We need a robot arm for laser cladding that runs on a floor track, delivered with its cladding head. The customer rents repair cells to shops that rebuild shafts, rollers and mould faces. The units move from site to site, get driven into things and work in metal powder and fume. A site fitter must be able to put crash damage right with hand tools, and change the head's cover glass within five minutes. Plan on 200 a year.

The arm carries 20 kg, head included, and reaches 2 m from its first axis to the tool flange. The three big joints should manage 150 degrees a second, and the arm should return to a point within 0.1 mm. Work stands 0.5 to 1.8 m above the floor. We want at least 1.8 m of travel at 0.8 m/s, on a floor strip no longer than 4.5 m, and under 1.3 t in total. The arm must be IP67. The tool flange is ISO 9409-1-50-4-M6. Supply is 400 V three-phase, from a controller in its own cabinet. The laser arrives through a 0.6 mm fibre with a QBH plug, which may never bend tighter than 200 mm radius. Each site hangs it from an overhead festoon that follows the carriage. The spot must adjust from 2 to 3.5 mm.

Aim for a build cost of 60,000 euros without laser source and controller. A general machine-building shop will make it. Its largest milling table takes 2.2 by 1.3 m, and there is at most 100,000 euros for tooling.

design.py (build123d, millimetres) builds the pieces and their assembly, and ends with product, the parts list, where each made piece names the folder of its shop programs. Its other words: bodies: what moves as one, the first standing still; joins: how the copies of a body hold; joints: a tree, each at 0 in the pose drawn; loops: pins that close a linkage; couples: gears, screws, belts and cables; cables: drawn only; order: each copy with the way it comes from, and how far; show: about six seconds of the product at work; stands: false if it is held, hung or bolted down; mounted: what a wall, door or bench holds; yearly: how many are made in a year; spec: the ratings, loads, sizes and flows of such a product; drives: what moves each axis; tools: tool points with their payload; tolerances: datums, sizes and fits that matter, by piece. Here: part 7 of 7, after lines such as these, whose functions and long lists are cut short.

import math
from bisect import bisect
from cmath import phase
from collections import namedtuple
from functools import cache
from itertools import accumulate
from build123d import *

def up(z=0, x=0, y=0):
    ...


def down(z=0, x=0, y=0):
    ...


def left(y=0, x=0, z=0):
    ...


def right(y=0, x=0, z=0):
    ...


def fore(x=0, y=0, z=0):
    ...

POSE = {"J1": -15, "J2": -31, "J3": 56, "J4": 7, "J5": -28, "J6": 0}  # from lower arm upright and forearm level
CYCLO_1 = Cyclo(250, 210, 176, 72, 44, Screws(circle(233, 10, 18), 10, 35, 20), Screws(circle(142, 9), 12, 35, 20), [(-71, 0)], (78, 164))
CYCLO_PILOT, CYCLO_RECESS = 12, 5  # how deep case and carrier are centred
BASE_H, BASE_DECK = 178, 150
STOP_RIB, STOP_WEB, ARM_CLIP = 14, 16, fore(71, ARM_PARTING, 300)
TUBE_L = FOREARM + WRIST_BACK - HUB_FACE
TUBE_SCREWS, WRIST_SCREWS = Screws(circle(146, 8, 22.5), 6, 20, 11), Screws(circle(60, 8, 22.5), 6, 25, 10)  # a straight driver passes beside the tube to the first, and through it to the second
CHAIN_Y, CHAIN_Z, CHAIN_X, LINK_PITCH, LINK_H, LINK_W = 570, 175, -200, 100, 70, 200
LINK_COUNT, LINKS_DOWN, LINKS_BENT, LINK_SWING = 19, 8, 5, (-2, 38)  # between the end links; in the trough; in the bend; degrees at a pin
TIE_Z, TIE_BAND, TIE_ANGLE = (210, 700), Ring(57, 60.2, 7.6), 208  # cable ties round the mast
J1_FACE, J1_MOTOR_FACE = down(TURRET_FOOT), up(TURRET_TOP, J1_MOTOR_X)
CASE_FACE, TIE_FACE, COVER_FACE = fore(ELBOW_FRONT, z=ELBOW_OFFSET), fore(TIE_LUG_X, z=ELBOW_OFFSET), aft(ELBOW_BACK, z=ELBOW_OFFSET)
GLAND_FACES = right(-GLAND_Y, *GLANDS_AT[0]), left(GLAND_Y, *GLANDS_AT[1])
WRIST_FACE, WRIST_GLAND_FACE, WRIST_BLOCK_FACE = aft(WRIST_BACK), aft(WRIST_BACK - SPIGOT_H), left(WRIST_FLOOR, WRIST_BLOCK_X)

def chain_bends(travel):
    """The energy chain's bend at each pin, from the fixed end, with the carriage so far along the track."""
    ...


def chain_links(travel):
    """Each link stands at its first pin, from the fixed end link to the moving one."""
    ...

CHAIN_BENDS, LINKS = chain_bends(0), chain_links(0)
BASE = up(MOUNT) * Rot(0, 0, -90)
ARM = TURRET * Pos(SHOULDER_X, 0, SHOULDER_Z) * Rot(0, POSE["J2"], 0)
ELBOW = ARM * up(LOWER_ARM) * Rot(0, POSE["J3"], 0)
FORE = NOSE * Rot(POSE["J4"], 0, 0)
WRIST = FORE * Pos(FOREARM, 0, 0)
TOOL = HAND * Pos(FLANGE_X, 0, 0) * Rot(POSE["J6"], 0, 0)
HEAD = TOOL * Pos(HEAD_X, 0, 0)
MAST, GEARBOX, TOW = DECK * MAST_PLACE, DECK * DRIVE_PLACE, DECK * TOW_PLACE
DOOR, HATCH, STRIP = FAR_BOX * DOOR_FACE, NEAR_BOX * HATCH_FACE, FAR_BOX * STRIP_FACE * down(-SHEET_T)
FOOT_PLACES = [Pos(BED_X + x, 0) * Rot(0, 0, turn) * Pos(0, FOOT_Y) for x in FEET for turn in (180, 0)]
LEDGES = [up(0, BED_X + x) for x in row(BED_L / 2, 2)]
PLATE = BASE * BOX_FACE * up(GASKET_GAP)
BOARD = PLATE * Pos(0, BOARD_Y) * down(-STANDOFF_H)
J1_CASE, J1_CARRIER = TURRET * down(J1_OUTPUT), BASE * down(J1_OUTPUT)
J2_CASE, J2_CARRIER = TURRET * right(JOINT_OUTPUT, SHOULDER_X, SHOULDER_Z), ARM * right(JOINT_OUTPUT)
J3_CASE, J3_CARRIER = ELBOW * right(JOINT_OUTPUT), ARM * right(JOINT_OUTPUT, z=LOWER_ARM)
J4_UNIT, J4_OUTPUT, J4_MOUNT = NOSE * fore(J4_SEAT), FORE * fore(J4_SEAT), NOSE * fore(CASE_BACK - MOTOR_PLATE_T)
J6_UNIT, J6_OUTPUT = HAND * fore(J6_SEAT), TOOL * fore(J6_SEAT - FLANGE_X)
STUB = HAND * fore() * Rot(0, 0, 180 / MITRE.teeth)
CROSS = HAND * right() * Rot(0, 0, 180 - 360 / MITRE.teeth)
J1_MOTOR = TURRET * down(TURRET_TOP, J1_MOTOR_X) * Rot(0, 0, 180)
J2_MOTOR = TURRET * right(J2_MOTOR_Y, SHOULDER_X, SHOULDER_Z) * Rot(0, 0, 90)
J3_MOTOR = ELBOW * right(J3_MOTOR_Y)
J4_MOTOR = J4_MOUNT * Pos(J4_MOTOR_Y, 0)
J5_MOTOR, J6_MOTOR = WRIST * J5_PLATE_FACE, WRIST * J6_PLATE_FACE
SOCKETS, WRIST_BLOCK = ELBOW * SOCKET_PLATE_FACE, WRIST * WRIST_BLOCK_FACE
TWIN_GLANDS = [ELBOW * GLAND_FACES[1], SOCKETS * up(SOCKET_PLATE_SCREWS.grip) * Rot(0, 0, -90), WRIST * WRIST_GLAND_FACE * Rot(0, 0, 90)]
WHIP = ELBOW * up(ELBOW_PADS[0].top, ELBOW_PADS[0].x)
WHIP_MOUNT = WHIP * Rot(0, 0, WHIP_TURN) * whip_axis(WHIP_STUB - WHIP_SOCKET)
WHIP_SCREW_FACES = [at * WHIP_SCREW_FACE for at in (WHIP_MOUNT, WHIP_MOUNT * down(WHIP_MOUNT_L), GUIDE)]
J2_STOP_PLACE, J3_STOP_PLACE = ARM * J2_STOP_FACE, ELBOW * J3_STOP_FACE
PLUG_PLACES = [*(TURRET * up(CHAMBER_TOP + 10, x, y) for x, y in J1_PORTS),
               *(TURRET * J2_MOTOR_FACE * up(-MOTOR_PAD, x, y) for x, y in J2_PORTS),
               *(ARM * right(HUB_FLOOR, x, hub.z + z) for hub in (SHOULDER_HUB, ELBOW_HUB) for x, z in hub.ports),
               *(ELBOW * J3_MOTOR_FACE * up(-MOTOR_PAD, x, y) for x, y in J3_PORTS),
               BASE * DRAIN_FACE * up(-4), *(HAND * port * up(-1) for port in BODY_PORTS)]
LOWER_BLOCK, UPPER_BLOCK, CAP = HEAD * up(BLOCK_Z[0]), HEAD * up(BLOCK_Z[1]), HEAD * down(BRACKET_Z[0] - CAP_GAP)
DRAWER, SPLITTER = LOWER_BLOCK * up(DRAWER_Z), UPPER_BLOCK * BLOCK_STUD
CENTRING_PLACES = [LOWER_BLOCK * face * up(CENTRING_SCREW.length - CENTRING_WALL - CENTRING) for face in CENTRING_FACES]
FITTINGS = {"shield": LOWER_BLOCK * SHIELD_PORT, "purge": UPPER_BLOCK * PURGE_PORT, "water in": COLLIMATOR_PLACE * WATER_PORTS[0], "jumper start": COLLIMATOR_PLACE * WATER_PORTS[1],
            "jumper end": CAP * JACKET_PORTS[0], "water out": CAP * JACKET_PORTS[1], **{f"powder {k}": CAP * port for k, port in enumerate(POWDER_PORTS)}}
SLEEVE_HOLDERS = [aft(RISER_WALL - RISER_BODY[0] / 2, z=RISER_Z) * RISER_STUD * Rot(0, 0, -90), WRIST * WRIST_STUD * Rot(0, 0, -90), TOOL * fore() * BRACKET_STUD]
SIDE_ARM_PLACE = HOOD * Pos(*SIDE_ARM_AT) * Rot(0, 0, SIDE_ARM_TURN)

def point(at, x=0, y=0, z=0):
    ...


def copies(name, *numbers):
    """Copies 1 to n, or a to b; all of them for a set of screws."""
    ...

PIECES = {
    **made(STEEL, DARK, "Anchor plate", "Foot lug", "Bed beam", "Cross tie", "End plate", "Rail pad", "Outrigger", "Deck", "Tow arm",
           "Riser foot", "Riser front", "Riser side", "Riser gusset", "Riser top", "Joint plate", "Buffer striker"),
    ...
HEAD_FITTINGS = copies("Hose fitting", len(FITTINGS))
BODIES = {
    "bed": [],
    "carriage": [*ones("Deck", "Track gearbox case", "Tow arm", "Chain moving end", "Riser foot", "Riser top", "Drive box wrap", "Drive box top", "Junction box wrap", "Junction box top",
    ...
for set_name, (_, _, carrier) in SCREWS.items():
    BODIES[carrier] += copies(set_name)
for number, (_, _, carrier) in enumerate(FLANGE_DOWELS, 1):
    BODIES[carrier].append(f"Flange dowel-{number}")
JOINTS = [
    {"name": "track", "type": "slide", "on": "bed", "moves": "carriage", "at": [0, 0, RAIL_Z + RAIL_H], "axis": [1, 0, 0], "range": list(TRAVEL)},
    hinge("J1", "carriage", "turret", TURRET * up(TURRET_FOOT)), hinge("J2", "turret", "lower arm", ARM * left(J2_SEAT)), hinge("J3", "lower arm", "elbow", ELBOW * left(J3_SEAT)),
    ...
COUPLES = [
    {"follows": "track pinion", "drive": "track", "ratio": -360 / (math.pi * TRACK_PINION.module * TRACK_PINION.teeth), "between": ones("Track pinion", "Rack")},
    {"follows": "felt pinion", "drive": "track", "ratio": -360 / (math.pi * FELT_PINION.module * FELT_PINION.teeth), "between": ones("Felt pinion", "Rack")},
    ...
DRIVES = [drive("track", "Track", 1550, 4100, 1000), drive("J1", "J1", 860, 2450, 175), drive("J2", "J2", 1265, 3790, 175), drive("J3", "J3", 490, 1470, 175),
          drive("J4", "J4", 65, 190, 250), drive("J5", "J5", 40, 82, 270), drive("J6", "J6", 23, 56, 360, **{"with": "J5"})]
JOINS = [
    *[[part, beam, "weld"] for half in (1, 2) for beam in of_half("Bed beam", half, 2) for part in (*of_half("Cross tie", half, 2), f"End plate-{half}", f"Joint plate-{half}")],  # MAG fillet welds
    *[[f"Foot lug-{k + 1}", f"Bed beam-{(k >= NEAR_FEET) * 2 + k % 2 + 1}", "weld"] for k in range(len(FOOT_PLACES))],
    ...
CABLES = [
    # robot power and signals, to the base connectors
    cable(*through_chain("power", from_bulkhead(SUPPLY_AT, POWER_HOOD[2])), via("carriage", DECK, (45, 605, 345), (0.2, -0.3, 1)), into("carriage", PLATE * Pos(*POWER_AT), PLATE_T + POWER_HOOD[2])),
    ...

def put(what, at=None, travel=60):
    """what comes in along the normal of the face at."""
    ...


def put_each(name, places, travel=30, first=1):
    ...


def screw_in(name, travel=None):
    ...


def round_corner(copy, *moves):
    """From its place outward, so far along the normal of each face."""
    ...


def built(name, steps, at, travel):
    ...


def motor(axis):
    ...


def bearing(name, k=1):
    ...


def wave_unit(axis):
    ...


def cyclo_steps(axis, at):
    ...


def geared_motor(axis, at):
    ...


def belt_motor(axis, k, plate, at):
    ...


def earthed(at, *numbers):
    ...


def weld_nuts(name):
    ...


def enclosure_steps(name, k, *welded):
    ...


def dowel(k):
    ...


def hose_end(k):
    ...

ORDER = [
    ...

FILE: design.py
    *built("J1", [put("Turret"), put("Cable collar", down(), 120), put("Cable seal", up(), 20), put("Tube seal", down(), 100), put("Sleeve wave washer", down(), 100), *put_each("Grease plug", PLUG_PLACES[:6], 50),
                  *built("J1 reducer", [*cyclo_steps("J1", J1_CASE), put("Base O-ring", J1_CASE, 10), put(bearing("Sleeve"), up()), put("J1 reducer input", up()), put("Centre gear", up()), screw_in("Centre gear screw"), put(bearing("Sleeve", 2), up())], down(), 100),
                  screw_in("J1 case screw"), *built("base", [put("Base"), put("Cable tube", up()), put("Cable bush", down(), 200),
                                                             put("Grease plug-15", PLUG_PLACES[14], 20), *earthed(up(), 7, 7), put("Earth screw-5", up())], down(), 160), screw_in("J1 output screw")], up(), 100),
    # J1 has no motor yet, so the turret is swung aside by hand while the front screw is driven straight down
    round_corner("Base screw-1", (BASE, BASE_H), (BASE * fore(), 120)), put(copies("Base screw", 2, 4), BASE, BASE_H + 40), put("Plate gasket", PLATE),
    *built("connector plate", [put("Connector plate"), put("Connector gasket", PLATE), put(["Base connector", "Power connector"], PLATE), screw_in("Power connector screw"), put(copies("Standoff", 4), BOARD), put("Battery board", BOARD), screw_in("Board screw")], PLATE, 60),
    screw_in("Connector plate screw"), *put_each("Harness jaw", [BASE, BASE], BASE_H), put("Jaw plate", BASE, BASE_H), screw_in("Jaw screw", BASE_H),
    put("Lid gasket", up(), 30), put("Box lid", up(), 30), screw_in("Lid screw"), put("Hose coupling", up()), *hose_end(2), *hose_end(3),
    *built("J1 drive", [put(motor("J1")), put("J1 motor O-ring", J1_MOTOR), put("J1 pinion", J1_MOTOR), put("J1 pinion washer", J1_MOTOR), screw_in("J1 pinion screw")], up(), 100), screw_in("J1 motor screw"),
    *built("J2 reducer", cyclo_steps("J2", J2_CASE), J2_CASE, 100), screw_in("J2 case screw"), put("Input seal", J2_MOTOR * down()), *geared_motor("J2", J2_MOTOR),
    *built("lower arm", [put("Lower arm"), put("J2 stop pin", ARM * left()), put("J2 stop buffer", ARM * left()), put(copies("Grease plug", 7, 10), J2_CASE, 110),
                         put([*copies("Twin holder", 3), "Harness holder", "Hose holder"], J2_CASE), put("Harness holder-2", ARM * ARM_CLIP)], J2_CASE, 150),
    screw_in("J2 output screw"), put("Shoulder cap", J2_CASE), screw_in("Shoulder cap screw"),
    *built("elbow", [put("Elbow housing"), put("Stop pin", J3_STOP_PLACE), put("Stop buffer", J3_STOP_PLACE), put([*copies("Grease plug", 11, 14), "Input seal-2"], J3_MOTOR * down(), 120),
                     *built("J3 reducer", cyclo_steps("J3", J3_CASE), J3_CASE, 120), screw_in("J3 case screw"),
                     *geared_motor("J3", J3_MOTOR), put("Cable gland", ELBOW * GLAND_FACES[0]), put("Twin cable gland", ELBOW * GLAND_FACES[1])], J3_CASE * down(), 150),
    screw_in("J3 output screw"), put("Elbow cap", J3_CASE), screw_in("Elbow cap screw"), dowel(1),
    *built("J4", [put("Gear case"), *built("J4 unit", [put(wave_unit("J4")), dowel(2)], J4_UNIT, 60), screw_in("J4 case screw"), put("J4 pulley", J4_UNIT * down()), screw_in("J4 pulley screw"),
                  *built("J4 drive", belt_motor("J4", 1, "J4 motor plate", J4_MOTOR), J4_UNIT * down(), 60),
                  screw_in("J4 plate screw")], J4_UNIT, 150),
    screw_in("Gear case screw"), put("Forearm hub", J4_UNIT), screw_in("J4 output screw"), put("Cable liner", J4_UNIT, 130), screw_in("Liner screw"), dowel(3),

    *built("wrist", [put("Wrist housing"), dowel(4), put("Twin cable gland-3", TWIN_GLANDS[2]), put("Wrist connector", WRIST_BLOCK), screw_in("Wrist connector screw"),
                     *built("wrist body", [put("Wrist body"), *put_each("Grease plug", PLUG_PLACES[15:], first=16), put("Trunnion O-ring", CROSS), put("J6 O-ring", J6_UNIT)], J6_UNIT, 120),
                     *built("J5", [put(wave_unit("J5")), dowel(5)], J5_MOTOR, 60), screw_in("J5 case screw"), screw_in("J5 output screw"),
                     *built("trunnion", [put("Trunnion"), put("Cross shaft seal", CROSS * down()),
                                         *built("cross shaft", [put("Cross shaft"), put("Mitre key", CROSS * fore()), put("Mitre gear", CROSS * down()), put("Set screw-4", CROSS * fore(), 15),
                                                                put(bearing("Shaft"), CROSS), put("Seal sleeve", CROSS)], CROSS * down(), 70),
                                         put("Shaft wave washer", CROSS), put(bearing("Shaft", 2), CROSS), put("Pulley key", CROSS * fore())], CROSS, 70),
                     screw_in("Trunnion screw"), put(bearing("Support"), CROSS), put("Support wave washer", CROSS), put("Bearing retainer", CROSS), screw_in("Retainer screw"),
                     put("Plain pulley", CROSS), put("Cross shaft washer", CROSS), screw_in("Cross shaft screw"),
                     *built("J6", [put(wave_unit("J6")), dowel(6), put("J6 stub", STUB * down()), screw_in("Stub screw"), put("Mitre key-2", STUB * fore()), put("Mitre gear-2", STUB * down()),
                                   put("Set screw-5", STUB * fore(), 15)], J6_UNIT, 90),
                     screw_in("J6 case screw"), *built("tool flange", [put("Tool flange"), put("Tool dowel", J6_UNIT)], J6_UNIT, 60), screw_in("J6 output screw"), put("J5 pulley", J5_MOTOR), screw_in("J5 pulley screw"),
                     *built("J5 drive", belt_motor("J5", 2, "Wrist motor plate-1", J5_MOTOR), J5_MOTOR, 130), screw_in("J5 plate screw"),
                     *built("J6 drive", belt_motor("J6", 3, "Wrist motor plate-2", J6_MOTOR), J6_MOTOR, 130), screw_in("J6 plate screw"),
                     put("Forearm tube", WRIST * WRIST_FACE), screw_in("Wrist screw", TUBE_L + 20)], J4_UNIT, 60),
    *(round_corner(screw, (J4_UNIT, 30), (FORE * (left() if y > 0 else right()), 120)) for screw, (y, _) in zip(copies("Forearm screw"), TUBE_SCREWS.points)),
    *put_each("Wrist gasket", [J5_MOTOR, J6_MOTOR]), *put_each("Wrist cover", [J5_MOTOR, J6_MOTOR]), screw_in("Left cover screw"), screw_in("Right cover screw"),
    *built("socket plate", [put("Socket plate"), put("Twin cable gland-2", SOCKETS), put("Connector block", SOCKETS), screw_in("Connector block screw")], SOCKETS, 80), screw_in("Socket plate screw"),
    put("Rear gasket", ELBOW * COVER_FACE), put("Rear cover", ELBOW * COVER_FACE), screw_in("Rear cover screw"),
    *built("whip foot", [put("Whip foot"), put("Whip stub", WHIP)], WHIP, 30), screw_in("Whip screw"),
    put("Whip mount", WHIP_MOUNT), put("Fibre whip", WHIP_MOUNT), put("Fibre guide", WHIP_MOUNT), *put_each("Whip clamp screw", WHIP_SCREW_FACES),
    put("Head bracket", J6_UNIT), screw_in("Bracket screw"),
    *built("optics", [put("Lens barrel"), *built("lens", [put("Lens cell"), put("Focusing lens", HEAD), put("Optic O-ring", HEAD), put("Lens circlip", HEAD)], HEAD, 100),
                      put("Head washer", J6_UNIT), screw_in("Focus screw"), put("Head block", HEAD), put(copies("Barrel screw", 3, 4), HEAD),
                      put("Drawer block", CAP), put(copies("Barrel screw", 2), CAP), dowel(7), dowel(8), *put_each("Centring screw", CENTRING_PLACES, 15)], J6_UNIT, 60), screw_in("Head screw"),
    *built("drawer", [put("Glass drawer"), put("Glass O-ring", HEAD), put("Cover glass", HEAD), put("Glass seal", HEAD)], J6_UNIT, 70), screw_in("Drawer screw"),
    put("Collimator", HEAD), screw_in("Collimator screw"), put("Nozzle", CAP), *built("cap", [put("Nozzle cap"), put("Cooling jacket", CAP)], CAP, 60),
    put(copies("Head washer", 2, 5), CAP), screw_in("Nozzle screw"),
    *(put(copy, at, 12) for copy, at in zip(HEAD_FITTINGS, FITTINGS.values())), *built("hood", [put("Hood plate"), put("Fume hood", CAP), put("Hose spigot", HEAD)], CAP, 60), screw_in("Hood screw"), *hose_end(4),
    *built("side arm", [put("Side arm"), put("Pyrometer", CAP), put("Thumb screw", HEAD)], SIDE_ARM_PLACE * fore(), 60), put("Cable post", HEAD, 30), put("Post nut", CAP, 20),
    put("Powder splitter", SPLITTER), *put_each("Sleeve holder", SLEEVE_HOLDERS),
    *built("drive box", enclosure_steps("Drive", 1, weld_nuts("Hatch screw")), up(), 320), put("Drive box hatch", HATCH), screw_in("Hatch screw"),
    *built("junction box", [*enclosure_steps("Junction", 2, weld_nuts("Door screw"), weld_nuts("Terminal strip screw"), put("Junction box floor", down())),
                            put("Terminal strip", STRIP, 300), screw_in("Terminal strip screw"), put(["Lubricator", "Lubricator cup", "Lubricator lid"], up()), round_corner("Panel nut-3", (down(), 60), (DOOR, 200))], up(), 100),
    put("Door gasket", DOOR), *built("door", [put("Junction box door"), put(["Main switch", "Pilot lamp"], DOOR), put(copies("Panel nut", 2), DOOR * down())], DOOR, 60), screw_in("Door screw"),
    screw_in("Enclosure screw"), screw_in("Angle screw"),
    *built("mast", [put("Mast foot"), put("Mast tube", up()), put(copies("Knob boss", 2), MAST * fore())], up(), 60), screw_in("Mast screw"), *built("mast top", [put("Feeder shelf"), put("Mast slider", down())], up(), 300),
    put(copies("Star knob", 2), MAST * fore()), put(["Feeder drive", "Feeder hopper", "Feeder lid"], up()), screw_in("Feeder screw"),
    *built("pendant stand", [put("Mast foot-2"), put("Pendant post", up()), put("Pendant tray", up())], up(), 60), put("Teach pendant", up()),
    {"put": copies("Cable tie", len(TIE_Z)), "in_place": "tied"}, put(copies("Rail cover", len(LEDGES)), right(), 120), screw_in("Rail cover screw"),
]


def ride(stops):
    pins = range(LINKS_DOWN + LINKS_BENT)
    return [{"move": {"track": chain_links(travel)[-1].position.X - CHAIN_X, **{f"chain pin {k + 1}": chain_bends(travel)[k] - CHAIN_BENDS[k] for k in pins}}, "seconds": 0.1, "steady": True} for travel in stops]


def arm_to(seconds, *angles):
    return {"move": dict(zip(POSE, angles)), "seconds": seconds}


SHOW = [arm_to(1.1, 15, 55, -25, 0, -30, 0), *ride(range(50, 1101, 50)), arm_to(0.9, 50, 70, -45, 35, -25, -50), arm_to(1.1, 0, 0, 0, 0, 0, 0), *ride(range(1000, -1, -100))]

product = {
    "name": "Six-axis cladding robot on a floor track",
    "yearly": 200,
    "pieces": PIECES, "bodies": BODIES, "joins": JOINS, "joints": JOINTS, "couples": COUPLES, "drives": DRIVES, "cables": CABLES, "order": ORDER,
    "loops": [{"between": [f"chain link {LINK_COUNT}", "carriage"], "at": point(LINKS[-1]), "axis": [0, 1, 0]}],
    "tools": [{"on": "Tool flange-1", "at": point(TOOL), "payload_kg": 20}],
    "stands": False, "mounted": [*copies("Anchor plate", len(FOOT_PLACES)), "Mast foot-2"],  # the site's floor anchors, M16 for the bed and M8 for the pendant's stand, are left out
    "show": SHOW,
    # The J1 reducer's pilot and its threads are cut in one set-up.
    "tolerances": {"Turret": {"general": "ISO 2768-mK", "datums": [point(J1_FACE, CYCLO_1.od / 2), point(J1_FACE, CYCLO_1.pilot / 2, 0, -CYCLO_PILOT / 2)],
                              "features": [{"at": point(J1_FACE, x, y, -CYCLO_PILOT / 2), "position": 0.2} for x, y in CYCLO_1.case_screws.points]}},
    "spec": {
        "grams": 1000000,  # an estimate: 260 kg of arm and 740 kg of track, riser and process equipment
        "ip": 67,  # of the arm; the drive box is only a guard over a sealed motor
        "volts": 400, "mates": [["Tool flange-1", "PCD 50"]],
    },
}
